**Background**

We run field trials in lava tubes for space agencies and build our own equipment. We need a planetary exploration rover prototype: a small wheeled scout that goes in ahead of people, maps the floor with ground radar and docks with our payload modules.

**Goals**

- Carry a 10 kg payload up a 30° slope, stop there and stay parked without power.
- Reach 1.5 m/s on level ground.
- Keep every wheel loaded with one wheel on a 150 mm rock.
- Keep 180 mm free under the belly with nothing docked.
- On a hard flat floor, keep the height of the downward-looking radar aerials (0.5 to 3 GHz) within 25 mm while driving.
- Survey for one hour per charge, and charge without being opened.
- Stop by radio, and by a button on the vehicle that a gloved hand can strike.
- Let us change a battery or a wheel drive in the field with hand tools.

**Constraints**

- One rover a year. Parts and outside work should cost about 40,000 euros, without the coupling and radar electronics, which we supply.
- It travels in a crate of 1300 x 800 x 700 mm inside. Two people carry it, so 26 kg at most without payload.
- Our docking coupling faces down under the belly: 148 mm across, 1.3 kg, six M4 on a 130 mm circle. It must bear 600 N pulled down or rearward.
- The radar electronics measure 55 x 145 x 123 mm and weigh 0.75 kg, with four M3 threads at 128 x 88 mm.
- A wheel may jam sideways against rock with 150 N.
- Battery supply is 44.4 V nominal.
- Basalt dust, dripping water, 0 to 35 °C.
- Our workshop has printers, a foundry corner, lathes, presses, welding, laminating, mills and sheet-metal machines; suppliers offer moulding, forging, gear cutting, castings and circuit boards.

The designer's answer:

## What slope, rock and payload ask

I size the drives at the limits: 26 kg plus 10 kg is 36 kg. Nose up on 30°, I estimate that the rear axle carries 84% of the weight.

- Climbing at 0.5 m/s²: 36 x (9.81 x 0.5 + 0.5) = 195 N. Each rear wheel, 0.28 m in radius, needs 195 x 0.84 / 2 x 0.28 = 23 N m. Tipping over a cleat takes 128 N x 0.072 m + 74 N x 0.27 m = 29 N m for a moment.
- Parking: 36 x 9.81 x 0.5 x 0.84 / 2 x 0.28 = 21 N m per rear wheel.
- A wheel on a 150 mm rock, with 588 mm between the cleats' middles: asin(150/588) = 15° of twist between the axles.
- A jammed wheel: 150 N x 0.275 m = 41 N m of tilt at the hub.

## Four wheels, one loose axle

| Choice | Taken | Rejected, and why |
|---|---|---|
| Steering | Skid | Steered wheels need four more actuators. At 0.7 friction, a turn on the spot takes at most 88 N x 0.7 x 290/294 x 0.28 = 17 N m a wheel, which the drives already have |
| Ground contact | Rear axle rolls freely, 20° each way | A rigid frame lifts a wheel at the rock. Side rockers need two pivots and a differential |
| Drive line | A motor at each wheel | One motor per side would need a belt across the roll joint |
| Wheel | Twelve cleats, 560 mm across | A five-legged star of that size drops 280 x (1 - cos 36°) = 53 mm between legs; twelve cleats drop 9.5 mm |
| Radar mount | On the rear axle | On the body, the 440 mm antenna plate meets a rear wheel at about 13° of roll; the rock asks for 15° |
| Body | Plate frame with printed covers | A load-bearing laminate shell needs moulds, which a single rover a year would have to pay for out of its 40,000 euros |

The wheelbase is 580 mm.

## A wheel without a casting

A 1.52 mm disc has twelve spokes and a rim folded inward. Twelve upright ribs of 2.28 mm are tabbed and welded through the spokes and end as cleats. Welding softens 5052, so unwelded 7075 tread plates, 0.76 mm thick, are riveted to rim and cleats and close a hoop. I estimate 69 MPa at a cleat's root at peak torque, against a yield of 90 MPa beside a weld. That margin needs a test, and the weld's fatigue life has still to be worked out: rated torque puts 46 MPa there once a turn.

## 40 N m inside a 62 mm tube

A planetary gear needs several stages in line for 80:1; a strain wave set does it in one.

| Item | Gives at the wheel |
|---|---|
| Motor, 0.5 N m x 80 x 0.7 | 28 N m |
| Gear, size 17 | 27 N m average, 43 peak |
| Controller's phase limit | 40 N m peak |
| Brake, 0.32 N m x 80 | 25.6 N m, unpowered |

I rate the drive at 27 N m, 40 peak. Each feed is held to 4.5 A, or 200 W, so the full 27 N m lasts to about 40 rpm and some 19 N m remains at 60 rpm.

The wheel runs on a back-to-back pair of 40 x 52 x 7 mm angular contact bearings. The cleats' middle stands 107 mm outboard of the pair's middle. The supplier must confirm the pair for that overhang plus the 41 N m jam.

## The roll joint

A hard-anodised 35 mm journal turns in two flanged PTFE bushes with 0.2 mm of end play. It has no motor; the ground sets it. On level ground, lifting a rear wheel of the empty rover takes the rear axle's load of about 119 N x 0.294 m = 35 N m. I allow twice that at the stops, which covers the payload there too: 70 N m / 0.025 m = 2.8 kN on a rubber pad, so the stop arm is 7.94 mm 7075.

The housing sits between two 6.35 mm longerons, each held by four M5 screws and two 6 mm dowels. I estimate 97 N m into each end. The dowels alone carry 97 / 0.029 = 3.3 kN, or 88 MPa on the longeron.

## Pieces for a run of one

| Family | Material | Process | What it asks of the shape |
|---|---|---|---|
| Wheel discs, ribs, hub rings | 5052 | Laser, brake, TIG | Tabs that locate the welds |
| Tread plates | 7075 | Laser, brake | Generous bend radius, 3.2 mm |
| Longerons, belly plate, truss sides | 6061 | Laser, then drilling | Flat outlines, threads in edges |
| Tray and its stays, stack, truss sheets, antenna plate | 5052 | Laser, brake | Straight bends |
| Drive housings, hubs, axles | 6061 | Turning, milling | Seats that matter cut in one chucking |
| Rotor, output and pivot shafts, bearing clamps | 7075 | Turning, milling | Round steps, few flats |
| Tubs, lids, bay cover, mast, hood, horn frames | PA12 | Powder printing | Walls of 1.5 mm upward, inserts for screws |
| Seals and gaskets | Closed-cell foam | Cut from sheet | Flat profiles, slits for cables |
| Horn covers | PET film | Cut, folded | Flat blank, glued seams |
| Boards, antenna elements | FR4 | Circuit board | Flat |

Motors, brakes, gears, bearings, batteries, computer, radio, cameras and connectors are bought. The docking lock's actuator comes inside the coupling.

## Power, stop and cables

Two 22.2 V, 4.5 Ah packs in series give 44.4 V and 200 Wh. The electronics take about 69 W, and the drives' logic with open brakes 4 x 0.11 A x 24 V = 11 W. At 85% conversion that is 94 W, which leaves at most 106 W on average for driving in the hour; charging to only 4.1 V a cell takes a little off that.

Key switch, thermostat, stop button and radio receiver lie in series. Their line alone feeds the brakes, the gate drivers and the drives' relay. Braking energy that full packs can't take goes into a resistor on the belly plate, outside the hull.

Front drive wires run inside the axle. Rear wires pass the pivot's 20 mm bore, so they only twist as the axle rolls.

The stop button stands on the antenna's rear edge, its head 558 mm above the floor; on the axle, under the radar, only a finger would reach it. Its 3.04 mm pad is screwed to the antenna's stay. A blow of 300 N x 15.5 mm is 4.7 N m, or 108 MPa across the pad's 28 mm, against a yield of about 190. On the mushroom's rear rim, 15 mm further out, the pad alone would see 212 MPa: either the antenna plate beneath is shown to take enough of that, or the pad must be thicker. The lead leaves the axle by a rubber bush and is tied to the stay. Its plug hangs in the open under the antenna, so it is coated with neutral-cure silicone against dust and drips; this peels off when the antenna has to come away. With the antenna off, the stop line is open and the rover doesn't drive. What switch and lead do to the radar's picture is to be tested.

## Building it and getting back in

1. Drill and ream the dowel holes with housing and longerons screwed together, and mark the set. The gear cups, clamps and output shafts get the same.
2. Build wheels and drives as units.
3. Put pivot, rods and front axle on the left longeron and bolt on the front left drive; add the right longeron and its drive, then the rear axle.
4. Add the loaded tray and plug in the front drives, then add belly plate and tubs and lay the other hull cables.
5. Fit the rear and front lids, bay cover, stack, cameras and battery lids, then the radar, then hubs and wheels.

Each battery has its own lid with three screws, and the charging socket is in the hull wall. A front drive, 78 mm at its flange, comes out through an 80 mm port with the tub in place. A rear drive needs its radar clamp off first.

## Check against the brief

| Target | Verdict |
|---|---|
| 10 kg up 30° | Torque met: 23 N m needed, 27 rated; 29 over a cleat, 40 peak. Grip to be tested |
| Parked unpowered | Torque met: 21 N m needed, 25.6 held; the grip it takes, tan 30° = 0.58, to be tested; stopped while tipping over a cleat, a wheel may first settle back a few degrees onto the one behind |
| 1.5 m/s | Met: 1.74 m/s at 60 rpm on the level |
| 150 mm rock | Met: 15° of 20° |
| 180 mm clearance | Met: 211 mm under the coupling's petals, with the wheels between cleats |
| Radar height within 25 mm | Met: 9.5 x (1 + 2 x 265/580) = 18 mm at the horns' rear edge, with the axles out of step |
| One hour | To be tested |
| Charging closed | Met: 49.2 V and 3 A through the M12 socket in the hull wall |
| Radio stop | Fitted; range underground to be tested |
| Stop button for a gloved hand | Reach met, strength under a blow on the rim open: it is open from above and behind, and the nearest aerial plug is sqrt(44.7² + 66.7²) - 5 = 75 mm from its middle; half a gloved hand takes about 60 mm |
| Field changes | Battery and drives come out with hand tools; to be tried in the field |
| Crate | Met: 1140 x 726 x about 615 mm in 1300 x 800 x 700 |
| 26 kg | About 23 kg by estimate, 3 kg over my working aim of 20; to be weighed |
| Coupling and radar fit | Met: six M4 holes on a 130 mm circle, four M3 holes at 128 x 88 mm |
| 600 N at the coupling | To be tested; about 161 N on the most loaded belly screws |
| 150 N sideways | To be tested at the cleats and the output bearings |
| 44.4 V | Met: 2 x 22.2 V |
| Dust, drips, 0 to 35 °C | To be tested |
| 40,000 euros | Not costed; parts and outside work must be priced before anything is ordered. Skid steering, the passive axle, welded sheet wheels and mould-free covers serve it |

Weak spots that stay open:

- On a long descent with full packs, the thermostat stops the rover when the belly plate reaches 70 °C. Against the halt, the descent must be slowed or the plate enlarged; whether halts are bearable is still to be asked of the client. Against the burn, the plate needs an airy guard underneath, which isn't in the model yet. Metal that hot hurts whoever lifts the rover, so the bay cover carries a hot-surface sign on its top, and heat-proof gloves for both carriers go in the crate, and along with them whenever they fetch the rover.
- The camera and network leads hang openly in front of the stack and can snag; they need ties or a guard, which the model lacks.
- A new longeron or gear cup has to be reamed to its mates, so spares must be made and kept as reamed sets.

design.py (build123d, millimetres) builds the pieces and their assembly, and ends with product, the parts list, where each made piece names the folder of its shop programs. Its other words: bodies: what moves as one, the first standing still; joins: how the copies of a body hold; joints: a tree, each at 0 in the pose drawn; stops: copies that meet at the end of a range; couples: gears, screws, belts and cables; rolls: how it runs on the floor; order: each copy with the way it comes from, and how far; show: about six seconds of the product at work; along: threaded on before the wire is fixed; yearly: how many are made in a year; spec: the ratings, loads, sizes and flows of such a product; drives: what moves each axis; tools: tool points with their payload; unit: two parts of one bought reducer or screw; harnesses: wires and cables with their ends, holds and runs, cut to length; tolerances: datums, sizes and fits that matter, by piece. Part 1 of 5:

FILE: design.py
"""Coyote III lava-tube scout: four skid-steered wheels, a free rolling rear axle, a ground radar and a docking coupling.

+x is the rear and -y the rover's left. Heights of the chassis count from the axles; places along a drive count from the centre line.
"""

import functools
import math
from typing import NamedTuple

from build123d import *


class Holes(NamedTuple):
    """A pattern of holes, sunk from a plane. kind: drill, ream or tap, each through or blind; a matched ream goes in through the mating piece, and its dowel stops on the drill's cone."""

    plane: Plane
    spots: list
    d: float
    depth: float
    kind: str = "drill"


def polar(radius, angle):
    return radius * math.cos(math.radians(angle)), radius * math.sin(math.radians(angle))


def bolt_circle(diameter, count, first=0):
    return [polar(diameter / 2, first + 360 * k / count) for k in range(count)]


def both_sides(*spots):
    return [(x, side * y) for x, y in spots for side in SIDES]


def both_ends(*steps):
    """Turned steps, given as (diameter, to) from the middle outward."""
    half = [(d, start, end) for (_, start), (d, end) in zip(steps, steps[1:])]
    return [*[(d, -end, -start) for d, start, end in half[::-1]], (steps[0][0], -steps[0][1], steps[0][1]), *half]


def grooved(bore, fit, start, gland, end):
    """Turned steps of a spigot that carries an O-ring into a bore."""
    return [(bore + fit, start, gland), (bore - 2 * GLAND_H, gland, gland + GLAND_W), (bore + fit, gland + GLAND_W, end)]


def corners(half_x, half_y, x=0, y=0):
    return [(x + i * half_x, y + k * half_y) for i in SIDES for k in SIDES]


def facing(way, at):
    """The plane that looks along an axis; its coordinates are x and y, x and z, or y and z, the second reversed for -z, +y and -x."""
    normal = Vector(*[(way[1] == axis) * (1 if way[0] == "+" else -1) for axis in "xyz"])
    return Plane(origin=[at * (way[1] == axis) for axis in "xyz"], x_dir=(0, 1, 0) if way[1] == "x" else (1, 0, 0), z_dir=normal)


def holes_in(way, at, spots, d, depth, kind="drill"):
    """Holes in the face that looks that way; spots are the piece's own two other coordinates."""
    flip = -1 if way in ("-z", "+y", "-x") else 1
    return Holes(facing(way, at), [(u, flip * v) for u, v in spots], d, depth, kind)


SIDES = (-1, 1)
PITCH = {2.5: 0.45, 3: 0.5, 4: 0.7, 5: 0.8, 6: 1, 10: 1, 12: 1, 16: 1, 30: 1}
CLEAR = {2.5: 2.7, 3: 3.4, 4: 4.5, 5: 5.5, 6: 6.6, 12: 12.4, 16: 16.4}
LEAD_IN = 0.4
EDGE_BREAK, THIN_EDGE_BREAK = 0.3, 0.2  # chamfer on the open cut edges of sheet that is too large or limp to tumble; it is cut but not drawn
CLINCH_HOLE, INSERT_D, INSERT_L, BOSS_D = 4.2, 4, 6, 9
SMA_D, SMA_PITCH, SMA_HOLE = 6.35, 0.706, 6.6  # SMA, 1/4-36 UNS

# Skeleton
WHEELBASE, DISC_Y, CLEAT_R = 580, 310, 280
AXLE_Z = CLEAT_R
FRONT_X, REAR_X = -WHEELBASE / 2, WHEELBASE / 2
WHEELS = {"front left": (FRONT_X, -1, 17), "front right": (FRONT_X, 1, 0), "rear left": (REAR_X, -1, 0), "rear right": (REAR_X, 1, 0)}  # x, side, angle
ROLL = 20
RATIO = 80
LOCK_TURN = 30

# Wheel
SPOKES, RIM_FLATS, RIM_DEPTH, TREAD_W, SPOKE_W = 12, 500, 19, 38, 19
DISC_T, DISC_BEND, RIB_T, TREAD_T, SLOT_PLAY = 1.52, 1.52, 2.28, 0.76, 0.2
WINDOW_TIP_R, WINDOW_CORNER_R = 11, 7
TAB_L, TAB_RADII = 10, range(62, 217, 22)
RIB_ROOT = RIB_T / 2 / math.tan(math.pi / SPOKES)  # where the ribs meet over the hub
RIB_CREST, RIB_H, CLEAT_OUT, CLEAT_IN = 12, 53, 2, 34
GUSSET_R, GUSSET_KNEE, GUSSET_TIP, CLEAT_HEEL = 232, (246, -12), 254, 263
RIB_EYES = [(102, 19, 37, 10), (175, 12, 29, 5)]  # radius, height, half length, half width
RIB_EYE_TILT = -5
RIVET_D, RIVET_HOLE, RIVET_SPAN, RIVET_Z = 3, 3.1, 84, -20
TREAD_BEND, TREAD_EAR_R, CLEAT_RIVET_R, CLEAT_RIVETS_Z = 3.2, 277, 271, (-9, -27)
TREAD_GRIP, CLEAT_GRIP = DISC_T + TREAD_T, RIB_T + 2 * TREAD_T
WHEEL_PILOT, WHEEL_FLANGE_D, HUB_RING_T, HUB_CAP_H = 52, 72, 3.04, 14
WHEEL_BOLTS = bolt_circle(63, 6, 15)

# Drive: turned steps are (diameter, from, to)
TUBE_D, FLANGE_D, JOINT_D, DRIVE_PILOT, DRIVE_FACE, DRIVE_FLANGE_T = 62, 76, 78, 61, 56, 4
PILOT_Y, MOTOR_FLANGE_Y, GEAR_Y, GEAR_FLANGE_END, CAP_Y, CAP_END, HUB_Y = 47, 136, 147, 153, 198, 204.5, 208
CORD, GLAND_W, GLAND_H = 1, 1.3, 0.8  # O-rings, squeezed by a fifth
TIGHT = 0.01  # bearing seats and dowels over their size, dowel holes under it
SLIP = 0.03  # dowel holes over their size, in the piece that comes off
STATOR_D, STATOR_L, WINDING_HEAD, ROTOR_D, ROTOR_BORE = 50, 14, 4, 35, 30  # frameless motor 50 x 14
SPLINE_D, SPLINE_T, SPLINE_PILOT, CUP_D, CUP_BOSS = 60, 6.5, 48, 44, 27.2  # size 17 strain wave set
BRAKE_D, BRAKE_L, BRAKE_PILOT = 39, 14, 16  # spring-applied brake
ROTOR_BEARING, OUTPUT_BEARING, LIP_SEAL = (10, 19, 5), (40, 52, 7), (42, 52, 4)  # 6800, 71808 and sealing ring G 42 x 52 x 4
WAVE_SPRING = (15, 18.5, 0.75)
INNER_LAND, OUTER_LAND = 44, 48  # shoulders that bear on the whole face of the output bearings' rings
WEB_Y, SPRING_Y, REAR_BEARING_Y, STATOR_Y, FRONT_BEARING_Y, SPLINE_Y = 105, 106.5, 108, 119, 136, 144.5
MOTOR_ROOM_Y, SHIELD_Y, SPLINE_END = REAR_BEARING_Y + ROTOR_BEARING[2], FRONT_BEARING_Y + ROTOR_BEARING[2], SPLINE_Y + SPLINE_T
BRAKE_Y, ROTOR_Y, ROTOR_END = WEB_Y - BRAKE_L, STATOR_Y - 1, STATOR_Y + STATOR_L + 1
GEAR_END, CAP_GLAND = CAP_Y - 0.8, 195  # the seal cap stands off the housing, and so bears on a bearing pair that is 0.5 under its width too
CUP_FLOOR, CUP_END, OUTPUT_Y, OUTPUT_SHOULDER, SEAL_Y = 168, 171, 180, 194, 200.5
TRACK_Y, CAP_BORE = 197, 46.5  # where the seal's track begins, and the seal cap's bore round the shaft's shoulder
SET_SCREW_Y, NUT_Y, SHAFT_END, ROTOR_NUT = 154, 158, 164, (10, 16, 5)
FLAT_R, FLATS = 4.4, [(87, WEB_Y - 1), (SET_SCREW_Y - 3, SET_SCREW_Y + 3)]  # for the brake's disc and the wave generator's set screw
POST_H, MAGNET_GAP, RING_D, RING_BORE, RING_L = 10, 1.7, 25, 8, 6
ROTOR_SENSOR_R = 13  # here the poles on the ring's face give a round field of 70 to 76 mT in the board's plane
BOARD_Y = BRAKE_Y - POST_H
MAGNET_Y = BOARD_Y + MAGNET_GAP
CUP_PILOT, HUB_PILOT, PILOT_END, ENCODER_PIN, DOWEL = 11, 25, 211, (4, 100), (3, 8)
WHEEL_FACE, HUB_FLOOR, HUB_NECK, HUB_END, HUB_BORE = DISC_Y - DISC_T, 213, 301, 313, 49
HUB_CAP_GLAND, PRY_GROOVE = 308, (46, 315, 318)
DRIVE_BOLTS, GEAR_BOLTS, CAP_BOLTS = bolt_circle(70, 8, 22.5), bolt_circle(70, 8), bolt_circle(57, 6)
SPLINE_BOLTS, CUP_BOLTS, HUB_BOLTS, HUB_DOWEL = bolt_circle(54, 8), bolt_circle(20, 6), bolt_circle(33, 6), bolt_circle(33, 1, 30)
CUP_DOWELS, CUP_DOWEL_L, DOWEL_SEAT = bolt_circle(21.5, 2, 30), 18, 5
BRAKE_BOLTS, BOARD_POSTS, KEY_HOLE = bolt_circle(31, 3, 30), bolt_circle(33, 3, 90), 6
LEAD_ANGLES, LEAD_R, LEAD_HOLE = (330, 210), 17.2, 13  # phases and sensors; their plugs pass the web
DRIVE_BOARD_D, BOARD_T, NOTCH_R, NOTCH_D = 55, 1.6, 27, 9
BUS_JACK, PHASE_JACK, HALL_JACK, BRAKE_JACK = (19.5, -3), (0, 23), (-21.5, 0), (-18, -10.5)  # on the drive board
BATTERY_VOLTS, RUN_VOLTS = 44.4, 24
MOTOR_AMPS, PHASE_AMPS, RUN_AMPS = 4.5, 7.6, 0.11  # a drive's limit on its feed, its phases at rated torque, and its logic with the brake held open

MOTOR_HOUSING = ([(DRIVE_PILOT - 0.04, PILOT_Y, DRIVE_FACE), (FLANGE_D, DRIVE_FACE, DRIVE_FACE + DRIVE_FLANGE_T), (TUBE_D, DRIVE_FACE + DRIVE_FLANGE_T, MOTOR_FLANGE_Y), (JOINT_D, MOTOR_FLANGE_Y, GEAR_Y)],
                 [(57, PILOT_Y, WEB_Y), (BRAKE_PILOT, WEB_Y, SPRING_Y), (ROTOR_BEARING[1], SPRING_Y, MOTOR_ROOM_Y), (47.6, MOTOR_ROOM_Y, STATOR_Y), (STATOR_D, STATOR_Y, SHIELD_Y - 3.5),
                  (SPLINE_D, SHIELD_Y - 3.5, GEAR_Y - GLAND_H), (SPLINE_D + 2 * GLAND_W, GEAR_Y - GLAND_H, GEAR_Y)])
MOTOR_HOUSING_HOLES = [holes_in("-z", DRIVE_FACE, DRIVE_BOLTS, CLEAR[3], DRIVE_FLANGE_T), holes_in("+z", GEAR_Y, GEAR_BOLTS, 3, GEAR_Y - MOTOR_FLANGE_Y, "tap"), holes_in("+z", GEAR_Y, DRIVE_BOLTS, KEY_HOLE, GEAR_Y - MOTOR_FLANGE_Y),
                       holes_in("+z", MOTOR_ROOM_Y, BRAKE_BOLTS, 3, MOTOR_ROOM_Y - WEB_Y, "tap"), holes_in("+z", MOTOR_ROOM_Y, [polar(LEAD_R, angle) for angle in LEAD_ANGLES], LEAD_HOLE, MOTOR_ROOM_Y - WEB_Y)]
BEARING_SHIELD = ([(26, FRONT_BEARING_Y, SHIELD_Y), (SPLINE_D - 0.1, SHIELD_Y, SPLINE_Y)],
                  [(ROTOR_BEARING[1], FRONT_BEARING_Y, SHIELD_Y), (16, SHIELD_Y, SPLINE_Y - 2), (SPLINE_PILOT, SPLINE_Y - 2, SPLINE_Y)])
BEARING_SHIELD_HOLES = [holes_in("+z", SPLINE_Y, SPLINE_BOLTS, CLEAR[3], SPLINE_Y - SHIELD_Y)]
GEAR_HOUSING = ([(JOINT_D, GEAR_Y, GEAR_FLANGE_END), (TUBE_D, GEAR_FLANGE_END, GEAR_END)], [(SPLINE_D, GEAR_Y, SPLINE_END), (OUTER_LAND, SPLINE_END, OUTPUT_Y), (OUTPUT_BEARING[1], OUTPUT_Y, GEAR_END)])
GEAR_HOUSING_HOLES = [holes_in("-z", GEAR_Y, GEAR_BOLTS, CLEAR[3], GEAR_FLANGE_END - GEAR_Y), holes_in("-z", GEAR_Y, DRIVE_BOLTS, KEY_HOLE, GEAR_FLANGE_END - GEAR_Y),
                      holes_in("-z", SPLINE_END, SPLINE_BOLTS, 3, 7.5, "blind tap"), holes_in("+z", GEAR_END, CAP_BOLTS, 2.5, 8, "blind tap")]
SEAL_CAP = ([*grooved(OUTPUT_BEARING[1], -0.04, OUTPUT_SHOULDER, CAP_GLAND, CAP_Y), (TUBE_D, CAP_Y, CAP_END)], [(CAP_BORE, OUTPUT_SHOULDER, SEAL_Y), (LIP_SEAL[1], SEAL_Y, CAP_END)])
SEAL_CAP_HOLES = [holes_in("+z", CAP_END, CAP_BOLTS, CLEAR[2.5], CAP_END - CAP_Y)]
ROTOR_SHAFT = ([(RING_BORE - 0.04, MAGNET_Y, MAGNET_Y + RING_L), (ROTOR_BEARING[0] - TIGHT, MAGNET_Y + RING_L, REAR_BEARING_Y), (ROTOR_BEARING[0] + TIGHT, REAR_BEARING_Y, MOTOR_ROOM_Y), (13, MOTOR_ROOM_Y, ROTOR_Y - 2),
                (ROTOR_BORE + 2, ROTOR_Y - 2, ROTOR_Y), (ROTOR_BORE - 0.06, ROTOR_Y, ROTOR_END), (13, ROTOR_END, FRONT_BEARING_Y), (ROTOR_BEARING[0] + TIGHT, FRONT_BEARING_Y, SHIELD_Y),
                (ROTOR_BEARING[0] - TIGHT, SHIELD_Y, NUT_Y - 1.5), (8.6, NUT_Y - 1.5, NUT_Y), (ROTOR_NUT[0] - 0.04, NUT_Y, SHAFT_END)], [(5, MAGNET_Y, SHAFT_END)])
OUTPUT_SHAFT = ([(OUTPUT_BEARING[0] + TIGHT, OUTPUT_Y, OUTPUT_SHOULDER), (INNER_LAND, OUTPUT_SHOULDER, TRACK_Y), (LIP_SEAL[0], TRACK_Y, HUB_Y), (HUB_PILOT - 0.03, HUB_Y, PILOT_END)],
                [(CUP_PILOT, OUTPUT_Y, OUTPUT_SHOULDER), (21, OUTPUT_SHOULDER, PILOT_END)])
SHAFT_DOWEL_HOLES = holes_in("-z", OUTPUT_Y, CUP_DOWELS, DOWEL[0] - TIGHT, DOWEL_SEAT, "matched ream")
OUTPUT_SHAFT_HOLES = [holes_in("-z", OUTPUT_Y, CUP_BOLTS, 4, 9.5, "blind tap"), holes_in("+z", HUB_Y, HUB_BOLTS, 4, 9, "blind tap"),
                      SHAFT_DOWEL_HOLES, holes_in("+z", HUB_Y, HUB_DOWEL, DOWEL[0] - TIGHT, DOWEL_SEAT, "blind ream")]
BEARING_CLAMP = ([(CUP_PILOT - 0.03, CUP_END - 2, CUP_END), (CUP_BOSS, CUP_END, OUTPUT_Y - 4.5), (INNER_LAND, OUTPUT_Y - 4.5, OUTPUT_Y), (CUP_PILOT - 0.03, OUTPUT_Y, OUTPUT_Y + 3)],
                 [(ENCODER_PIN[0], CUP_END - 2, OUTPUT_Y + 3)])
CLAMP_DOWEL_HOLES = holes_in("-z", CUP_END, CUP_DOWELS, DOWEL[0] + SLIP, OUTPUT_Y - CUP_END, "ream")
BEARING_CLAMP_HOLES = [holes_in("+z", OUTPUT_Y, CUP_BOLTS, CLEAR[4], OUTPUT_Y - CUP_END), CLAMP_DOWEL_HOLES]
HUB = ([(67, 200, HUB_FLOOR), (54, HUB_FLOOR, HUB_NECK), (WHEEL_FLANGE_D, HUB_NECK, WHEEL_FACE), (WHEEL_PILOT, WHEEL_FACE, HUB_END)],
       [(TUBE_D + 1, 200, HUB_Y), (HUB_PILOT, HUB_Y, PILOT_END + 0.5), (21, PILOT_END + 0.5, HUB_FLOOR), (HUB_BORE, HUB_FLOOR, HUB_END)])
HUB_HOLES = [holes_in("-z", HUB_Y, HUB_BOLTS, CLEAR[4], HUB_FLOOR - HUB_Y), holes_in("-z", HUB_Y, HUB_DOWEL, DOWEL[0] + 0.2, HUB_FLOOR - HUB_Y), holes_in("+z", WHEEL_FACE, WHEEL_BOLTS, 4, WHEEL_FACE - HUB_NECK, "tap")]
HUB_CAP = ([*grooved(HUB_BORE, 0.02, HUB_END - 8, HUB_CAP_GLAND, HUB_END), (WHEEL_PILOT, HUB_END, PRY_GROOVE[1]), PRY_GROOVE, (WHEEL_PILOT, PRY_GROOVE[2], DISC_Y + HUB_CAP_H)],
           [(41, HUB_END - 8, DISC_Y + HUB_CAP_H - 3), (0, DISC_Y + HUB_CAP_H - 3, DISC_Y + HUB_CAP_H)])

# Frame
FRAME_T, FRAME_TOP, FRAME_BOTTOM, FRAME_END, BELLY_Z = 6.35, 36, -38, 246, -27
FRAME_IN, FRAME_MID = DRIVE_FACE - FRAME_T, DRIVE_FACE - FRAME_T / 2
FRAME_NOSE, FRAME_CHIN, FRAME_RAMP, MAST_SCREWS_Z = -340.5, -22, (24, 46), (-10, 24)
FRAME_WINDOWS = [(-244, -171, -26, 24), (-157, -89, -26, 24), (-77, -4, -26, 24), (26, 52, -15, 14), (74, 152, -15, 24), (168, 200, -15, 24)]  # x0, x1, z0, z1
CROSS_RODS, ROD_D = [(-164, 24), (3, 18), (160, 9)], 7.938
TRAY_SCREWS_X, TUB_SCREWS_X, BELLY_SCREWS_X, STACK_SCREWS_X = (-207, -60), (-232, -185, -125, -22), (66, 204), (-140, -27)
LID_PILLAR_X, FRAME_CHORD = -225, 12
PIVOT_JOINT, PIVOT_PATTERN, PIVOT_DOWEL, PIVOT_DOWEL_SEAT = (228, -4.5), (9, 14.5), (6, 18), 11
PIVOT_SCREWS, PIVOT_DOWELS = corners(*PIVOT_PATTERN, *PIVOT_JOINT), [(PIVOT_JOINT[0], PIVOT_JOINT[1] + way * PIVOT_PATTERN[1]) for way in SIDES]
LONGERON_HOLES = [holes_in("-y", FRAME_BOTTOM, [(x, FRAME_T / 2) for x in TRAY_SCREWS_X + TUB_SCREWS_X], 3, 8, "blind tap"), holes_in("-y", BELLY_Z, [(x, FRAME_T / 2) for x in BELLY_SCREWS_X], 3, 8, "blind tap"),
                  holes_in("+y", FRAME_TOP, [(x, FRAME_T / 2) for x in (LID_PILLAR_X, *STACK_SCREWS_X)], 3, FRAME_CHORD, "tap"), holes_in("+z", FRAME_T, [(FRONT_X + x, z) for x, z in DRIVE_BOLTS], CLEAR[3], FRAME_T),
                  holes_in("+z", FRAME_T, CROSS_RODS, CLEAR[4], FRAME_T), holes_in("-x", FRAME_NOSE, [(z, FRAME_T / 2) for z in MAST_SCREWS_Z], 3, 11.5, "blind tap"),
                  holes_in("+z", FRAME_T, PIVOT_SCREWS, CLEAR[5], FRAME_T), holes_in("+z", FRAME_T, PIVOT_DOWELS, PIVOT_DOWEL[0] + SLIP, FRAME_T, "ream")]
CROSS_ROD_HOLES = [holes_in("+z", FRAME_IN, [(0, 0)], 4, 12, "blind tap"), holes_in("-z", -FRAME_IN, [(0, 0)], 4, 12, "blind tap")]
TUBE_NECK, TUBE_BORE, TUBE_WINDOW = 42, 57, 36
FRONT_TUBE = (both_ends((TUBE_D, TUBE_NECK), (FLANGE_D, FRAME_IN)), both_ends((TUBE_BORE, PILOT_Y - 1), (DRIVE_PILOT, FRAME_IN)))
FRONT_TUBE_HOLES = [holes_in("+z", FRAME_IN, DRIVE_BOLTS, 3, FRAME_IN - TUBE_NECK, "tap"), holes_in("-z", -FRAME_IN, DRIVE_BOLTS, 3, FRAME_IN - TUBE_NECK, "tap")]
TRAY_T, TRAY_PLAN = 1.52, [(-254, 184), (-157, 184), (-140, 142), (-22, 142), (-12, 132)]
TRAY_WINDOWS = [(-139, -81, -128, -72), (-165, -103, -32, 32), (-70, -28, 70, 128)]  # x0, x1, y0, y1
TRAY_Z = FRAME_BOTTOM - TRAY_T
TRAY_LIP, TRAY_NOTCH = 10, 6.5
STAY_T, STAY_W, STAY_SLOPE, STAY_EYE, STAY_FOOT = 1.9, 9, 25, 11, 17
STAY_X, STAY_Z = CROSS_RODS[0][0], CROSS_RODS[0][1] - STAY_EYE
STAY_L = (STAY_Z - FRAME_BOTTOM) / math.sin(math.radians(STAY_SLOPE))
STAY_SCREWS = both_sides((STAY_X, DRIVE_FACE + polar(STAY_L, STAY_SLOPE)[0] + STAY_EYE))
BELLY_T, BELLY_NOTCH, BELLY_DRAIN = 3.04, (220, 44), (218, 238, 62, 88)  # x, half width; x0, x1, y0, y1

# Rear axle and roll joint
CENTRE_FLAT, CENTRE_HALF, CENTRE_NECK, CENTRE_D, CENTRE_BORE = 33, 30, 44, 84, 50
AXLE_CENTRE = (both_ends((CENTRE_D, CENTRE_HALF), (TUBE_D, CENTRE_NECK), (FLANGE_D, DRIVE_FACE)),
               both_ends((CENTRE_BORE, 27), (TUBE_BORE, PILOT_Y - 0.5), (DRIVE_PILOT, DRIVE_FACE - GLAND_H), (DRIVE_PILOT + 2 * GLAND_W, DRIVE_FACE)))
PIVOT_PILOT, HAND_HOLE, CENTRE_CIRCLE = 24, 34, 43
CENTRE_BOLTS = bolt_circle(CENTRE_CIRCLE, 4, 45)
CAP_SCREWS = [*CENTRE_BOLTS, *bolt_circle(CENTRE_CIRCLE, 1, 90)]  # the last one holds the antenna's stay too
STOP_LEAD_X, BUSH_AT, BUSH_D, STOP_SCREWS = 6, (10, -20), 12, both_sides((-20, 22))
AXLE_CENTRE_HOLES = [holes_in("+z", DRIVE_FACE, DRIVE_BOLTS, 3, 7.5, "blind tap"), holes_in("-z", -DRIVE_FACE, DRIVE_BOLTS, 3, 7.5, "blind tap"),
                     holes_in("-x", -CENTRE_FLAT, CENTRE_BOLTS, 4, 15.5, "tap"), holes_in("+x", CENTRE_FLAT, [(up, across) for across, up in CAP_SCREWS], 3, 7, "blind tap"),
                     holes_in("+y", CENTRE_FLAT, STOP_SCREWS, 6, 10, "blind tap"), holes_in("+y", CENTRE_FLAT, [(STOP_LEAD_X, 0)], BUSH_D, 15),
                     holes_in("+y", CENTRE_FLAT, [(BUSH_AT[0], -BUSH_AT[1])], BUSH_D, 15)]
AXLE_CAP_T, AXLE_CAP_H, LENS_D, EYE_D = 3, 6, 14, 28
AXLE_CAP = ([(HAND_HOLE - 0.1, -3, 0), (52, 0, AXLE_CAP_T), (HAND_HOLE, AXLE_CAP_T, AXLE_CAP_H)], [(EYE_D, -3, AXLE_CAP_T), (LENS_D, AXLE_CAP_T, AXLE_CAP_H)])
AXLE_CAP_HOLES = [holes_in("+z", AXLE_CAP_T, CAP_SCREWS, CLEAR[3], AXLE_CAP_T)]
PIVOT_D, PIVOT_BORE = 30, 20
PIVOT_BUSH, BUSH_FLANGE = (35, 39, 16), (47, 2)  # ISO 3547 flanged bush; both drives' peak and a knock on the stop press one with 14 of the 140 MPa that it bears
PIVOT_NOSE, PIVOT_THREAD, PIVOT_FRONT, PIVOT_BACK, PIVOT_SHOULDER, PIVOT_FLANGE, PIVOT_PLAY = 187, (194, 203.5), 208, 243, 247, 252, 0.2
PIVOT_FACE, JOURNAL = REAR_X - CENTRE_FLAT, (PIVOT_FRONT - BUSH_FLANGE[1] - PIVOT_PLAY, PIVOT_BACK + BUSH_FLANGE[1])
ROLL_RING = (24, 28, 5)  # locknut and bushes pass over it
PIVOT_SHAFT = ([(ROLL_RING[0] - 0.06, PIVOT_NOSE, PIVOT_THREAD[0]), (PIVOT_D, *PIVOT_THREAD), (28.4, PIVOT_THREAD[1], JOURNAL[0]), (PIVOT_D, JOURNAL[0], PIVOT_SHOULDER), (35, PIVOT_SHOULDER, PIVOT_FLANGE),
                (52, PIVOT_FLANGE, PIVOT_FACE), (PIVOT_PILOT - 0.03, PIVOT_FACE, PIVOT_FACE + 4)], [(PIVOT_BORE, PIVOT_NOSE, PIVOT_FACE + 4)])
PIVOT_SHAFT_HOLES = [holes_in("+z", PIVOT_FACE, CENTRE_BOLTS, CLEAR[4], PIVOT_FACE - PIVOT_FLANGE)]
PIVOT_EAVES, PIVOT_POCKET, PIVOT_POCKET_Y = 16, (17, 26), 35
PIVOT_RING, PIVOT_COLLAR = (47, 2.5), 53  # a greased O-ring round the rear bush's flange, between housing and collar; it takes up the end play and stays squeezed by 12%
PIVOT_SPACER = ([(PIVOT_BUSH[0] - 0.05, *JOURNAL), (PIVOT_COLLAR, JOURNAL[1], PIVOT_SHOULDER)], [(PIVOT_D + 0.06, JOURNAL[0], PIVOT_SHOULDER)])
PIVOT_HOUSING_HOLES = [holes_in("-z", PIVOT_FRONT, [(side * PIVOT_POCKET_Y, PIVOT_JOINT[1]) for side in SIDES], *PIVOT_POCKET, "blind drill"),
                       *[holes_in(way, side * FRAME_IN, [(z, x) for x, z in spots], *size) for way, side in (("+x", 1), ("-x", -1))
                         for spots, *size in ((PIVOT_SCREWS, 5, 11, "blind tap"), (PIVOT_DOWELS, PIVOT_DOWEL[0] - TIGHT, PIVOT_DOWEL_SEAT, "matched ream"))]]
THRUST_T, LOCKNUT_T = 3, 7
STOP_ARM_X, STOP_ARM_HALF, STOP_ARM_T, STOP_ARM_EYE, STOP_ARM_NOTCH = (222, 291), 35, 7.94, 26, 33
STOP_PAD, STOP_PAD_AT = (20, 18, 3), (233, 25)
ROOF = CENTRE_FLAT - STOP_PAD[2]  # from the roll axis to the housing's two slopes
BUNG_X, BUNG_D, BUNG_HOLE_R, BUNG_HOLE, SLIT = PIVOT_NOSE + 1, 21, 5.8, 4.4, 0.5
BUNG_HOLES = bolt_circle(2 * BUNG_HOLE_R, 3, 90)
STOP_ARM_HOLES = [holes_in("+z", STOP_ARM_T, [(REAR_X + x, y) for x, y in STOP_SCREWS], CLEAR[6], STOP_ARM_T)]
READ_HEAD_X, READ_HEAD_SCREWS, FOOT_T = 189, both_sides((0, 16)), 3.5

# Hull: half of its plan, as (x, y, corner radius)
NOSE_X, TAIL_X, SEAM_X, HULL_FRONT_Y, HULL_REAR_Y, TAIL_CHAMFER = -350, 20, -163, 197, 183, 42
HULL_PLAN = [(NOSE_X, HULL_FRONT_Y, 14), (-156, HULL_FRONT_Y, 12), (-136, HULL_REAR_Y, -12), (TAIL_X - TAIL_CHAMFER, HULL_REAR_Y, 20), (TAIL_X, HULL_REAR_Y - TAIL_CHAMFER, 20)]
HULL_BOTTOM, HULL_WALL, BILGE_R, RIM_W, RIM_T = -47, 2.5, 8, 9, 3
LID_SKIRT, LID_OVER, LID_DECK, LID_EDGE_R, LID_WALL, LID_LEDGE, LID_SEAT = 35, 5, 49, 8, 2, 38, 43
FRONT_CROWN = [(48, -345, -168, 191, 20), (60, -336, -176, 152, 28), (68, -318, -194, 100, 30)]  # z, x0, x1, half width, corner radius
REAR_CROWN = [(48, -200, 14, 174, 70), (54, -200, 9, 152, 50), (58, -200, 2, 124, 30)]
FRONT_DECK, REAR_DECK = FRONT_CROWN[-1][0], REAR_CROWN[-1][0]
LID_SCREWS = both_sides((NOSE_X + 6, 30), (NOSE_X + 6, 130), (-245, HULL_FRONT_Y - 6), (-174, HULL_FRONT_Y - 6), (-118, HULL_REAR_Y - 6), (TAIL_X - 6, 128))
SEAM_RIB, TUB_BOSS_D, LID_WELL, LID_PILLAR_D, SLOT_GAP = 7, 12, (7, 12.5), 10, 1
LID_SLOT = (4.2, 3.6)  # across and along the hull, under the heads of the rear lid's screws; ISO 273 coarse in width
STACK_SLEEVE, STACK_PILLAR = (8, 3.2), (12, 17)  # diameter and bore; diameter, and at its head
STACK_RING, STACK_GLAND = (7.8, 2), (12.6, 1.55)  # O-rings on the sleeves
LID_STRIP, STRIP_ARCH = 58, [(NOSE_X + RIM_W, LID_LEDGE), (-332, 52), (-316, 60), (-196, 60), (-176, 51), (SEAM_X, 51)]  # half width between the pack lids, and the underside of the ribs there
GASKET_T, GASKET_EYE = 3, 12  # squeezed to 2
SEAL_T, SEAM_GAP = 6, 4  # closed-cell foam, and the dark seam that it fills between the lids
SEAL_W, SEAL_ROOM, SEAL_LIP, LID_RIB_T = 6, 4, 1.5, 5  # the same foam round drives and longerons, squeezed by a third
SQUEEZE = SEAL_W - SEAL_ROOM
HULL_RING, HULL_GLAND, SEAL_WASHER_T = (2.8, 2), (7.6, 1.55), 1  # O-rings on the plain shanks of the mast's screws, washers under the floor's and the front lid's
SEAM_ARCH = [(HULL_FRONT_Y - RIM_W, LID_LEDGE), (170, 42), (120, 51)]  # underside of the lids' seam ribs
AXLE_PLATE, AXLE_PLATE_T, AXLE_PLATE_SCREWS = (-47, 47, -43, FRAME_TOP), 1.52, corners(42, 23)
AXLE_PORT, AXLE_SEAL_D = JOINT_D + 2 * SLOT_GAP, 83
PANEL_RING, SMA_RING = 13, 7  # bores of the O-rings under the wall fittings
CORNER_AT, CORNER_SOCKETS_Z = (TAIL_X - TAIL_CHAMFER / 2, HULL_REAR_Y - TAIL_CHAMFER / 2), (-17, 20)
KEY_SWITCH_AT, SIDE_AERIAL_AT = (-86, -8), (-78, -10)
TRUNK_Z, TRUNK_HOLE, TRUNK_D = 8, 27, 5.6  # the trunk's plugs pass
USB_Y, USB_D, BUSH_L = -24, 2.8, 7  # the docking camera's cable runs beside it
DECK_SOCKETS = [(-148, -85), (-148, -110)]
VENT_AT, VENT_W, VENT_HOLE = (-262, 26), 56, 46
MONITOR, MONITOR_AT, MONITOR_SEAT = (24, 38, 36), (-318, 160), (50, 63)

# On the tray
PACK, PACK_AT, PAD_T, STRAP = (72, 118, 42), (-210, 124), 2, (25, 1.5)
POWER_BOARD, POWER_BOARD_X, POWER_POSTS, STANDOFF_H = (200, 92), -134, both_sides((-90, 41), (0, 41), (90, 41)), 18
MAIN_FUSE, FUSE_PEG_D, FUSE_X = (-62, 27), 2.4, 66
HATCHES = [(POWER_BOARD_X + way * FUSE_X, 0) for way in SIDES]
HATCH, HATCH_WAY, HATCH_T, HATCH_Z, HATCH_SCREWS = (62, 90, 8), (40, 76, 6), 1.21, HULL_BOTTOM - 2, corners(25.5, 26)
POWER_JACKS = {"J1": (-83, 27), "J2": (-84, -10), "J3": (-84, 10), "J4": (84, -28), "J5": (84, 28), "J6": (88, 0), "J7": (12.5, -37), "J8": (62, -38), "J9": (-14, -36), "J10": (46, 36), "J11": (-76, -30), "J12": (68, 39.5), "J13": (28, 40.5)}
PC, PC_AT, PC_SCREWS = (96, 92, 36), (-110, -108), corners(52, 24)
IMU, IMU_AT, IMU_SCREWS = (57, 42, 24), (-115, 92), corners(32.5, 12)[::3]
RECEIVER, RECEIVER_AT, RECEIVER_SCREWS = (34, 56, 14), (-35, -95), both_sides((0, 32))
EAR_W, EAR_T = 8, 2  # the units are screwed down from above
SOCKET_H, PACK_SOCKET, IMU_SOCKET = 2, (0, -30), (0, 8)
PC_SOCKETS = {name: (18 * k, 33) for k, name in enumerate(("power", "usb", "service", "uplink", "camera"), -2)}
RECEIVER_SOCKETS = {"loop": (0, 10), "aerial": (0, -18)}

# Bay and coupling
BAY_FRONT, BAY_END, BAY_Y, BAY_WALL = 55, 249, 100, 1.5
BAY_NOSE, BAY_EARS, BAY_TOP_Y, BAY_EAVES, BAY_TOP = 3, 238, 118, 68, 87
BAY_STEP_X, BAY_STEP_Z, BAY_STEP_Y = 183, 48, (98, 112)
BAY_CHIN, BAY_KNEE_Z, BAY_PIVOT_GAP, BAY_CABLE_GAP = (30, 46), 38, 100, 9
BAY_HOOD_X, BAY_HOOD_Y, BAY_HOOD_Z = 217, 38, 55  # over the stop arm
HOT_SIGN, HOT_SIGN_AT = (64, 48, 0.3), (130, 0)  # circles round the triangle's outer and inner edge, thickness
BAY_SCREWS = both_sides((BAY_FRONT + 5.5, BAY_Y - 5.5), (BAY_END - 5.5, BAY_Y - 5.5))
CLIP_AT, CLIP_H, CLIP_BORE, CLIP_EAR = (196, 88), 7, 4.5, 9
BAY_SEAL_Y, BAY_SEAL_Z, CABLE_SEAL, DRIVE_CABLE_D = 66, 43, 18, 4.3
COUPLING_X, COUPLING_D, COUPLING_H, COUPLING_CAN, COUPLING_BOLTS = 130, 148, 18, (92, 18), bolt_circle(130, 6, 30)
COUPLING_SOCKET = (-30, -18)
RESISTOR, RESISTOR_AT, RESISTOR_SCREWS, RESISTOR_PITCH, RESISTOR_OHMS = (22, 25, 12), (88, 77), bolt_circle(30, 2), 13, 15  # SOT-227
THERMOSTAT, THERMOSTAT_AT, THERMOSTAT_SCREWS, THERMOSTAT_PITCH = (16, 16, 11), (126, 86), bolt_circle(24, 2), 10

# Stack
STACK_X, STACK_L, STACK_Y, STACK_TOP, STACK_T, STACK_FLANGE, STACK_PLATE_T = -83.5, 155, 72, 204, 2.28, 27, 3.04
STACK_POST, STACK_WINDOWS = 16, [(72, 102), (118, 184)]
STACK_TOP_SCREWS, UNIT_SCREWS = corners(36, 58), corners(42, 41, 0, 151)
RADIO, GNSS, NET_SWITCH = (100, 30, 96), (96, 24, 54), (110, 84, 112)
DOME_X, HELIX_X, WHIP_AT = -126, -43, (2, -79)
DOME, HELIX, WHIP_H = (80, 68, 90), (32, 28, 62), 124  # diameter at the foot and at the top, height
NET_PORTS = {"uplink": (-28, 100), "power": (-28, 128), "gnss": (-28, 156), "left": (0, 156), "right": (0, 128), "radio": (28, 156), "radio power": (28, 128)}  # y, z
RADIO_PORTS_Z, RADIO_SMA_Z, RADIO_KNOBS_Z, PORT_H = (163, 129), (188, 125), (171, 153, 138), 8

# Cameras
HEAD_AT, HEAD_PITCH, CAMERA_YAW = (-345, 176), 25, 20
CAMERA, CAMERA_AT = (32, 88, 32), (-12, 50)
HOOD_Z, HOOD_WALL, HOOD_SCREWS, CAMERA_SCREWS = (-24, 19), 2.5, both_sides((-6, 40)), both_sides((0, 20))
HOOD_BROW, HOOD_WINDOW = (56, 5, 4), (16, 12, 4)  # length, height and corner radius
MAST_WINDOW, MAST_BOSS_D, MAST_BEVEL, HOOD_PORT = (-32, 32, -6, 112, 10), 14, 20, 18
MAST_Y, MAST_FACE, MAST_PLATE, MAST_WALL, MAST_FOOT, MAST_CHEEK = 60, -365, 8, 4, -18, (-308, 78)
MAST_SCREWS = [(side * FRAME_MID, z) for side in SIDES for z in MAST_SCREWS_Z]

# Radar
CLAMP_Y, CLAMP_T, CLAMP_D, CLAMP_SLIT, CLAMP_LUG, CLAMP_SADDLE = 157, 10, 76, 4, (26, 50), (62, 57)
PINCH_Z, TRUSS_FEET = -43.5, [(-22, 49), (22, 49)]
CLAMP_HOLES = [holes_in("+z", CLAMP_T, TRUSS_FEET, CLEAR[4], CLAMP_T), holes_in("+x", CLAMP_LUG[0] / 2, [(PINCH_Z, CLAMP_T / 2)], CLEAR[4], (CLAMP_LUG[0] - CLAMP_SLIT) / 2),
               holes_in("+x", -CLAMP_SLIT / 2, [(PINCH_Z, CLAMP_T / 2)], 4, (CLAMP_LUG[0] - CLAMP_SLIT) / 2, "tap")]
TRUSS_X, TRUSS_Z, TRUSS_CHORD, TRUSS_BRACE = (245, 322), (41, 218), 11, 7
TRUSS_MID = CLAMP_Y - FRAME_T / 2
TRUSS_TOP_X, TRUSS_FRONT_Z, TRUSS_HALF = (264, 303), (108, 196), 160
TRUSS_SIDE_HOLES = [holes_in("+z", FRAME_T, [(REAR_X + x, z) for x, z in TRUSS_FEET], 4, FRAME_T, "tap"), holes_in("+y", TRUSS_Z[1], [(x, FRAME_T / 2) for x in TRUSS_TOP_X], 3, 7, "blind tap"),
                    holes_in("-x", TRUSS_X[0], [(z, FRAME_T / 2) for z in TRUSS_FRONT_Z], 3, 7, "blind tap")]
TRUSS_T, TRUSS_BEND, TRUSS_FRONT_FOOT, TRUSS_CELL, TRUSS_WINDOW = 2.28, 3.2, 98, 74, 56
TRUSS_TOP_T, TONGUE_W, STRUT_W = 3.04, 28, 12
RADAR_BOX, RADAR_BOX_Z, RADAR_PORT, RADAR_SMA_Y = (55, 145, 123), 82, (-21, 150), (-45, -15, 15, 45)
RADAR_SCREWS = [(side * 64, z) for side in SIDES for z in TRUSS_FRONT_Z]
ANTENNA_TILT, PLATE, PLATE_T, PLATE_LIP, PLATE_GAP = 11, (204, 440), 1.21, 7, 3
TONGUE_SCREWS, STRUT_TIP = both_sides((-86, 140), (-86, 30)), (66, 0)
BUTTON_AT, BUTTON_PAD = (85, 0), 14  # the stop button, just behind the antenna's stay; half width of its pad
BRACE_FOOT, BRACE_KNEE, BRACE_HEAD = 17.5, 55, 10  # of the antenna's stay
EDGE_SCREWS = both_sides((92, 60), (92, 180))  # they fill the spare fixing points along the rear edge
HORN_Y, HORN_DEPTH, HORN_TOP, HORN_MOUTH, FILM_T = 107, 165, (-72, 72, -70, 82), (-99, 99, -106, 106), 0.25  # x0, x1, y0, y1
CROWN_H, HORN_FRAME_H, HORN_SCREWS = 12, 14, corners(65, 45, 0, 6)
HORN_BAND, HORN_BLOCK, HORN_STRUT, HORN_GLUE = 2.5, (18, 4), 4, 0.06
FEED_SEAL_D, DRAINS, DRAIN_D = 26, corners(94, 80), 4
ELEMENT_T, ELEMENT_TOP, ELEMENT_FOOT, FEED_AT, FEED_TAB, FEED_HOLE = 1.0, (94, -3.5), (132, -162), 57, 12, 20  # (half span, height)
HALVING_Z, FEED_ANGLES = -36, (225, 315)
FEEDS = [(x, side * HORN_Y + y) for side in SIDES for x, y in (polar(FEED_AT, angle) for angle in FEED_ANGLES)]


# ---- Features ----


def stepped(steps, outside):
    """One side of a turned section as (radius, z) points, with a lead-in on each outer corner."""
    sign, points = 1 if outside else -1, []
    for k, (d, z0, z1) in enumerate(steps):
        for z, way, other in ((z0, 1, k - 1), (z1, -1, k + 1)):
            drop = sign * (d - steps[other][0]) / 2 if 0 <= other < len(steps) else d
            corner = [(d / 2 - sign * LEAD_IN, z), (d / 2, z + way * LEAD_IN)] if d and drop > LEAD_IN else [(d / 2, z)]
            points += corner[::way]
    return points


def half_section(outside, inside):
    with BuildSketch(Plane.XZ) as sketch:
        Polygon(*stepped(outside, True), *stepped(inside, False)[::-1], align=None)
    return sketch.sketch


def post(d, z0, z1, mode=Mode.ADD):
    with Locations((0, 0, (z0 + z1) / 2)):
        Cylinder(d / 2, abs(z1 - z0), mode=mode)


def block(x0, x1, y0, y1, z0, z1, mode=Mode.ADD):
    with Locations(((x0 + x1) / 2, (y0 + y1) / 2, (z0 + z1) / 2)):
        Box(abs(x1 - x0), abs(y1 - y0), abs(z1 - z0), mode=mode)


def panel(x0, x1, y0, y1, radius=0, mode=Mode.ADD):
    with Locations(((x0 + x1) / 2, (y0 + y1) / 2)):
        RectangleRounded(abs(x1 - x0), abs(y1 - y0), radius, mode=mode) if radius else Rectangle(abs(x1 - x0), abs(y1 - y0), mode=mode)


def pierce(spots, d):
    with Locations(*spots):
        Circle(d / 2, mode=Mode.SUBTRACT)


def slit_hole(x, y, d, foot):
    """A cable's hole in foam, and the slit by which it goes in from below."""
    pierce([(x, y)], d)
    panel(x - SLIT / 2, x + SLIT / 2, foot, y, mode=Mode.SUBTRACT)


def outline(points, radius=0):
    """A polygon with rounded corners; radius is one for all, or one for each."""
    turn = sum(a[0] * b[1] - a[1] * b[0] for a, b in zip(points, [*points[1:], points[0]]))
    with BuildSketch() as sketch:
        Polygon(*points[:: 1 if turn > 0 else -1], align=None)
        for point, r in zip(points, radius if isinstance(radius, list) else [radius] * len(points)):
            if r:
                fillet(sketch.vertices().sort_by_distance((*point, 0))[0], r)
    return sketch.sketch


def mirrored(half):
    return [*half, *[(x, -y) for x, y in half[::-1]]]


def on(plane, spots):
    return [plane.location * Pos(*spot) for spot in spots]


def sink(patterns):
    for holes in patterns:
        with Locations(*on(holes.plane, holes.spots)):
            post(holes.d, -holes.depth, 0, Mode.SUBTRACT)
            if holes.kind == "blind tap":
                post(holes.d - PITCH[holes.d], -holes.depth - 3 * PITCH[holes.d], 0, Mode.SUBTRACT)
            if holes.kind == "blind ream":
                post(holes.d - 0.2, -holes.depth - 1, 0, Mode.SUBTRACT)


def bent(sheet, start, end, angle, thick, radius):
    """The axis of a bend along an edge of a sheet (its metal to the left, a positive angle upward), and the plane of the flange: y runs away from the bend."""
    a, b = sheet.from_local_coords(start), sheet.from_local_coords(end)
    back, middle = (a - b).normalized(), (a + b) / 2
    centre = middle + sheet.z_dir * (thick + radius if angle > 0 else -radius)
    turn = Axis((0, 0, 0), back)
    return Axis(centre, back if angle > 0 else -back), Plane(centre + (middle - centre).rotate(turn, angle), back, sheet.z_dir.rotate(turn, angle))


def fold(sheet, start, end, angle, thick, radius):
    """Adds that bend, and gives the flange's plane."""
    axis, flange = bent(sheet, start, end, angle, thick, radius)
    a, b, up = sheet.from_local_coords(start), sheet.from_local_coords(end), sheet.z_dir * thick
    revolve(Face(Wire.make_polygon([a, b, b + up, a + up])), axis, abs(angle))
    return flange


def turned_piece(steps, holes=()):
    with BuildPart() as piece:
        revolve(half_section(*steps), Axis.Z)
        sink(holes)
    return piece.part


# ---- Wheel ----

HALF_PITCH = math.radians(180 / SPOKES)
SPOKE_ANGLES = [360 * k / SPOKES for k in range(SPOKES)]
FLAT_ANGLES = [angle + 180 / SPOKES for angle in SPOKE_ANGLES]


def make_wheel_disc():
    """Twelve spokes and a rim whose sides fold inward. The outer face is z = 0."""
    flat, slot = RIM_FLATS / 2 - DISC_T - DISC_BEND, RIB_T + SLOT_PLAY
    half = flat * math.tan(HALF_PITCH) - slot / 2 / math.cos(HALF_PITCH)
    tip, sill = SPOKE_W / 2 / math.sin(HALF_PITCH), RIM_FLATS / 2 - RIM_DEPTH
    window = outline([(tip, 0), *both_sides((sill, (sill - tip) * math.tan(HALF_PITCH)))], [WINDOW_TIP_R, WINDOW_CORNER_R, WINDOW_CORNER_R])
    sheet = Plane.XY.offset(-DISC_T)
    with BuildPart() as side:
        with BuildSketch(fold(sheet, (flat, -half), (flat, half), -90, DISC_T, DISC_BEND)):
            panel(-half, half, 0, TREAD_W - DISC_T - DISC_BEND)
            pierce([(way * RIVET_SPAN / 2, -RIVET_Z - DISC_T - DISC_BEND) for way in SIDES], RIVET_HOLE)
        extrude(amount=DISC_T)
    with BuildPart() as disc:
        with BuildSketch(sheet):
            RegularPolygon(flat, SPOKES, major_radius=False)
            with PolarLocations(0, SPOKES, FLAT_ANGLES[0]):
                add(window, mode=Mode.SUBTRACT)
            with PolarLocations(0, SPOKES):
                panel(GUSSET_R - SLOT_PLAY, CLEAT_R, -slot / 2, slot / 2, mode=Mode.SUBTRACT)
                with Locations(*[(r, 0) for r in TAB_RADII]):
                    Rectangle(TAB_L + 2 * SLOT_PLAY, slot, mode=Mode.SUBTRACT)
            pierce([(0, 0)], WHEEL_PILOT + 0.3)
            pierce(WHEEL_BOLTS, CLEAR[4])
        extrude(amount=DISC_T)
        with PolarLocations(0, SPOKES, FLAT_ANGLES[0]):
            add(side.part)
    return disc.part


def make_wheel_rib():
    """Stands on a spoke by its tabs; its tip passes round the rim's corner as cleat and gusset. x is the radius, y the height over the disc."""
    cap, ring = WHEEL_PILOT / 2 + 1, WHEEL_FLANGE_D / 2 + 1
    shape = outline([(RIB_ROOT, RIB_H), (RIB_CREST, RIB_H), (CLEAT_R, CLEAT_OUT), (CLEAT_R, -CLEAT_IN), (CLEAT_HEEL, -TREAD_W - 1), (GUSSET_TIP, -TREAD_W - 1), GUSSET_KNEE, (GUSSET_R, -DISC_T), (GUSSET_R, 0),
                     (ring, 0), (ring, HUB_RING_T), (cap, HUB_RING_T), (cap, HUB_CAP_H + 1), (RIB_ROOT, HUB_CAP_H + 1)], [0, 0, 4, 4, 2, 2, 20])
    with BuildPart() as rib:
        with BuildSketch():
            add(shape)
            with Locations(*[(r, -DISC_T / 2) for r in TAB_RADII]):
                Rectangle(TAB_L, DISC_T)
            for r, height, half_length, half_width in RIB_EYES:
                with Locations((r, height)):
                    Ellipse(half_length, half_width, rotation=RIB_EYE_TILT, mode=Mode.SUBTRACT)
            pierce([(CLEAT_RIVET_R, z) for z in CLEAT_RIVETS_Z], RIVET_HOLE)
        extrude(amount=RIB_T)
    return rib.part


def make_tread_plate():
    """Covers one side of the rim. Its two ears turn up against the cleats and are riveted through them, so that the twelve plates close a hoop."""
    angle = 90 - math.degrees(HALF_PITCH)
    setback = (TREAD_BEND + TREAD_T) * math.tan(math.radians(angle / 2))
    half = RIM_FLATS / 2 * math.tan(HALF_PITCH) - RIB_T / 2 / math.cos(HALF_PITCH) - setback
    root = RIM_FLATS / 2 / math.cos(HALF_PITCH) - RIB_T / 2 * math.tan(HALF_PITCH) + setback
    middle = -(TREAD_W + DISC_T) / 2
    with BuildPart() as tread:
        with BuildSketch():
            panel(0, half, -TREAD_W, -DISC_T)
            pierce([(RIVET_SPAN / 2, RIVET_Z)], RIVET_HOLE)
        extrude(amount=TREAD_T)
        with BuildSketch(fold(Plane.XY, (half, -TREAD_W), (half, -DISC_T), angle, TREAD_T, TREAD_BEND)):
            add(outline([(middle - z, r - root) for r, z in ((root, -DISC_T), (root, -TREAD_W), (TREAD_EAR_R, -CLEAT_IN), (TREAD_EAR_R, -DISC_T))], [0, 0, 3, 3]))
            pierce([(middle - z, CLEAT_RIVET_R - root) for z in CLEAT_RIVETS_Z], RIVET_HOLE)
        extrude(amount=TREAD_T)
        mirror(about=Plane.YZ)
    return tread.part


def make_hub_ring():
    """Welded under the ribs' roots, it takes a side load's moment to the hub's screws past the thin disc."""
    with BuildPart() as ring:
        with BuildSketch():
            Circle(WHEEL_FLANGE_D / 2)
            pierce([(0, 0)], WHEEL_PILOT + 0.3)
            pierce(WHEEL_BOLTS, CLEAR[4])
        extrude(amount=HUB_RING_T)
    return ring.part

def make_hub():
    """Carries the wheel clear of the hull; its skirt makes a labyrinth over the seal cap."""
    return turned_piece(HUB, HUB_HOLES)


def make_hub_cap():
    """A light press fit with an O-ring, and the wheel's ribs cage it. A finger nail or blade takes it by the groove."""
    return turned_piece(HUB_CAP)


# ---- Drive ----


def make_motor_housing():
    """Controller room, a web with the rear bearing's pocket, and the stator's seat. The plain holes of the outer flange pass screw and driver to the inner one."""
    return turned_piece(MOTOR_HOUSING, MOTOR_HOUSING_HOLES)


def make_bearing_shield():
    """Centres the front rotor bearing on the circular spline."""
    return turned_piece(BEARING_SHIELD, BEARING_SHIELD_HOLES)


def make_gear_housing():
    return turned_piece(GEAR_HOUSING, GEAR_HOUSING_HOLES)


def make_seal_cap():
    """Clamps the output bearings' outer rings and holds the lip seal. Its six screws are tightened crosswise to 0.7 N m."""
    return turned_piece(SEAL_CAP, SEAL_CAP_HOLES)


def make_rotor_shaft():
    """Its M10 x 1 nut, at 3 N m, clamps wave generator, spacer and front bearing against the shoulder."""
    with BuildPart() as shaft:
        revolve(half_section(*ROTOR_SHAFT), Axis.Z)
        for flat in FLATS:
            block(FLAT_R, ROTOR_BEARING[0], -ROTOR_BEARING[0], ROTOR_BEARING[0], *flat, Mode.SUBTRACT)
    return shaft.part


def make_output_shaft():
    """At fitting, its end is faced 0.02 short of the measured bearing pair."""
    return turned_piece(OUTPUT_SHAFT, OUTPUT_SHAFT_HOLES)


def make_bearing_clamp():
    """Lies between cup and output shaft, centres both, and preloads the bearings' inner rings."""
    return turned_piece(BEARING_CLAMP, BEARING_CLAMP_HOLES)


def make_drive_board():
    """The leads of motor and brake pass its two notches."""
    with BuildPart() as board:
        with BuildSketch():
            Circle(DRIVE_BOARD_D / 2)
            pierce([polar(NOTCH_R, -angle) for angle in LEAD_ANGLES], NOTCH_D)
            pierce([(x, -y) for x, y in BOARD_POSTS], 3.2)
        extrude(amount=BOARD_T)
    return board.part


# ---- Frame ----


def make_longeron():
    """One side of the frame, from the camera mast to the roll joint; y is up."""
    with BuildPart() as longeron:
        with BuildSketch():
            add(outline([(FRONT_X, FRAME_BOTTOM), (FRAME_RAMP[0], FRAME_BOTTOM), (FRAME_RAMP[1], BELLY_Z), (FRAME_END, BELLY_Z), (FRAME_END, FRAME_TOP), (FRAME_NOSE, FRAME_TOP), (FRAME_NOSE, FRAME_CHIN)],
                        [0, 6, 6, 3, 3, 5, 6]))
            with Locations((FRONT_X, 0)):
                Circle(FLANGE_D / 2)
            pierce([(FRONT_X, 0)], DRIVE_PILOT + 0.4)
            with Locations((TRAY_PLAN[0][0] - TRAY_T, FRAME_BOTTOM)):  # the tray's lip passes
                SlotOverall(2 * TRAY_LIP, TRAY_NOTCH, rotation=90, mode=Mode.SUBTRACT)
            for window in FRAME_WINDOWS:
                panel(*window, 10, Mode.SUBTRACT)
        extrude(amount=FRAME_T)
        sink(LONGERON_HOLES)
    return longeron.part


def make_cross_rod():
    with BuildPart() as rod:
        post(ROD_D, -FRAME_IN, FRAME_IN)
        sink(CROSS_ROD_HOLES)
    return rod.part


def make_front_tube():
    with BuildPart() as tube:
        revolve(half_section(*FRONT_TUBE), Axis.Z)
        sink(FRONT_TUBE_HOLES)
        with Locations(Plane.YZ):
            post(TUBE_WINDOW, 0, TUBE_D, Mode.SUBTRACT)  # the front drives' wires leave here
    return tube.part


def at_spots(centre, spots):
    return [(centre[0] + x, centre[1] + y) for x, y in spots]


def on_longerons(xs):
    return both_sides(*[(x, FRAME_MID) for x in xs])


TRAY_UNIT_SCREWS = at_spots(PC_AT, PC_SCREWS) + at_spots(IMU_AT, IMU_SCREWS) + at_spots(RECEIVER_AT, RECEIVER_SCREWS)
BELLY_UNIT_SCREWS = at_spots(RESISTOR_AT, RESISTOR_SCREWS) + at_spots(THERMOSTAT_AT, THERMOSTAT_SCREWS)


def make_tray():
    """The frame's shear panel, which carries packs, boards and computer. With its front lip and the two stays, the loaded wings ring at 75 Hz and sag 0.05 a g."""
    front, half = TRAY_PLAN[0]
    with BuildPart() as tray:
        with BuildSketch():
            add(outline(mirrored(TRAY_PLAN), [0, *[6] * 8]))
            pierce(on_longerons(TRAY_SCREWS_X + TUB_SCREWS_X), CLEAR[3])
            pierce(at_spots((POWER_BOARD_X, 0), POWER_POSTS) + TRAY_UNIT_SCREWS + STAY_SCREWS, CLINCH_HOLE)
            with Locations(*both_sides(PACK_AT)):
                RectangleRounded(PACK[0] - 28, PACK[1] - 32, 10, mode=Mode.SUBTRACT)
                with GridLocations(PACK[0] + STRAP[1] + 1, 0, 2, 1):
                    SlotOverall(STRAP[0] + 4, STRAP[1] + 1, rotation=90, mode=Mode.SUBTRACT)
            with Locations(*HATCHES):
                RectangleRounded(*HATCH_WAY, mode=Mode.SUBTRACT)
            for window in TRAY_WINDOWS:
                panel(*window, 10, Mode.SUBTRACT)
        extrude(amount=TRAY_T)
        with BuildSketch(fold(Plane.XY, (front, half), (front, -half), 90, TRAY_T, TRAY_T)):
            panel(-half, half, 0, TRAY_LIP - 2 * TRAY_T)
        extrude(amount=TRAY_T)
    return tray.part


def make_tray_stay():
    """Hangs a wing of the tray on the first cross rod's screw. x runs down its slope."""
    first, last = (2 * STAY_T * math.tan(math.radians(angle / 2)) for angle in (90 - STAY_SLOPE, STAY_SLOPE))
    half = STAY_W / 2
    with BuildPart() as stay:
        with BuildSketch():
            panel(first, STAY_L - last, -half, half)
        extrude(amount=STAY_T)
        for x, y, angle, setback, screw in ((first, half, 90 - STAY_SLOPE, first, 4), (STAY_L - last, -half, STAY_SLOPE, last, 3)):
            with BuildSketch(fold(Plane.XY, (x, y), (x, -y), angle, STAY_T, STAY_T)):
                add(outline([(-half, 0), (half, 0), (half, STAY_FOOT - setback), (-half, STAY_FOOT - setback)], [0, 0, 2, 2]))
                pierce([(0, STAY_EYE - setback)], CLEAR[screw])
            extrude(amount=STAY_T)
    return stay.part


def make_battery_pad():
    with BuildPart() as pad:
        with BuildSketch():
            RectangleRounded(PACK[0] - 2, PACK[1] - 2, 4)
        extrude(amount=PAD_T)
    return pad.part


def make_power_board():
    with BuildPart() as board:
        with BuildSketch():
            RectangleRounded(*POWER_BOARD, 3)
            pierce(POWER_POSTS, 3.2)
            pierce([MAIN_FUSE], FUSE_PEG_D)
        extrude(amount=BOARD_T)
    return board.part


BELLY_HOLES = [holes_in("+z", BELLY_T, at_spots((READ_HEAD_X, 0), READ_HEAD_SCREWS) + both_sides((CLIP_AT[0] - CLIP_EAR, CLIP_AT[1])), 2.5, BELLY_T, "tap")]


def make_belly_plate():
    """The bay's floor, and in the open air the braking resistor's heat sink. Behind the bulkhead it is open, so that grit falls out."""
    with BuildPart() as plate:
        with BuildSketch():
            panel(BAY_FRONT, BAY_END, -BAY_Y, BAY_Y, 3)
            pierce([(COUPLING_X, 0)], COUPLING_CAN[0] + 0.6)
            pierce(at_spots((COUPLING_X, 0), COUPLING_BOLTS), CLEAR[4])
            pierce(on_longerons(BELLY_SCREWS_X) + BAY_SCREWS, CLEAR[3])
            pierce(BELLY_UNIT_SCREWS, CLINCH_HOLE)
            panel(BELLY_NOTCH[0], 2 * BAY_END, -BELLY_NOTCH[1], BELLY_NOTCH[1], 6, Mode.SUBTRACT)
            for side in SIDES:
                panel(*BELLY_DRAIN[:2], *[side * y for y in BELLY_DRAIN[2:]], 6, Mode.SUBTRACT)
        extrude(amount=BELLY_T)
        sink(BELLY_HOLES)
    return plate.part
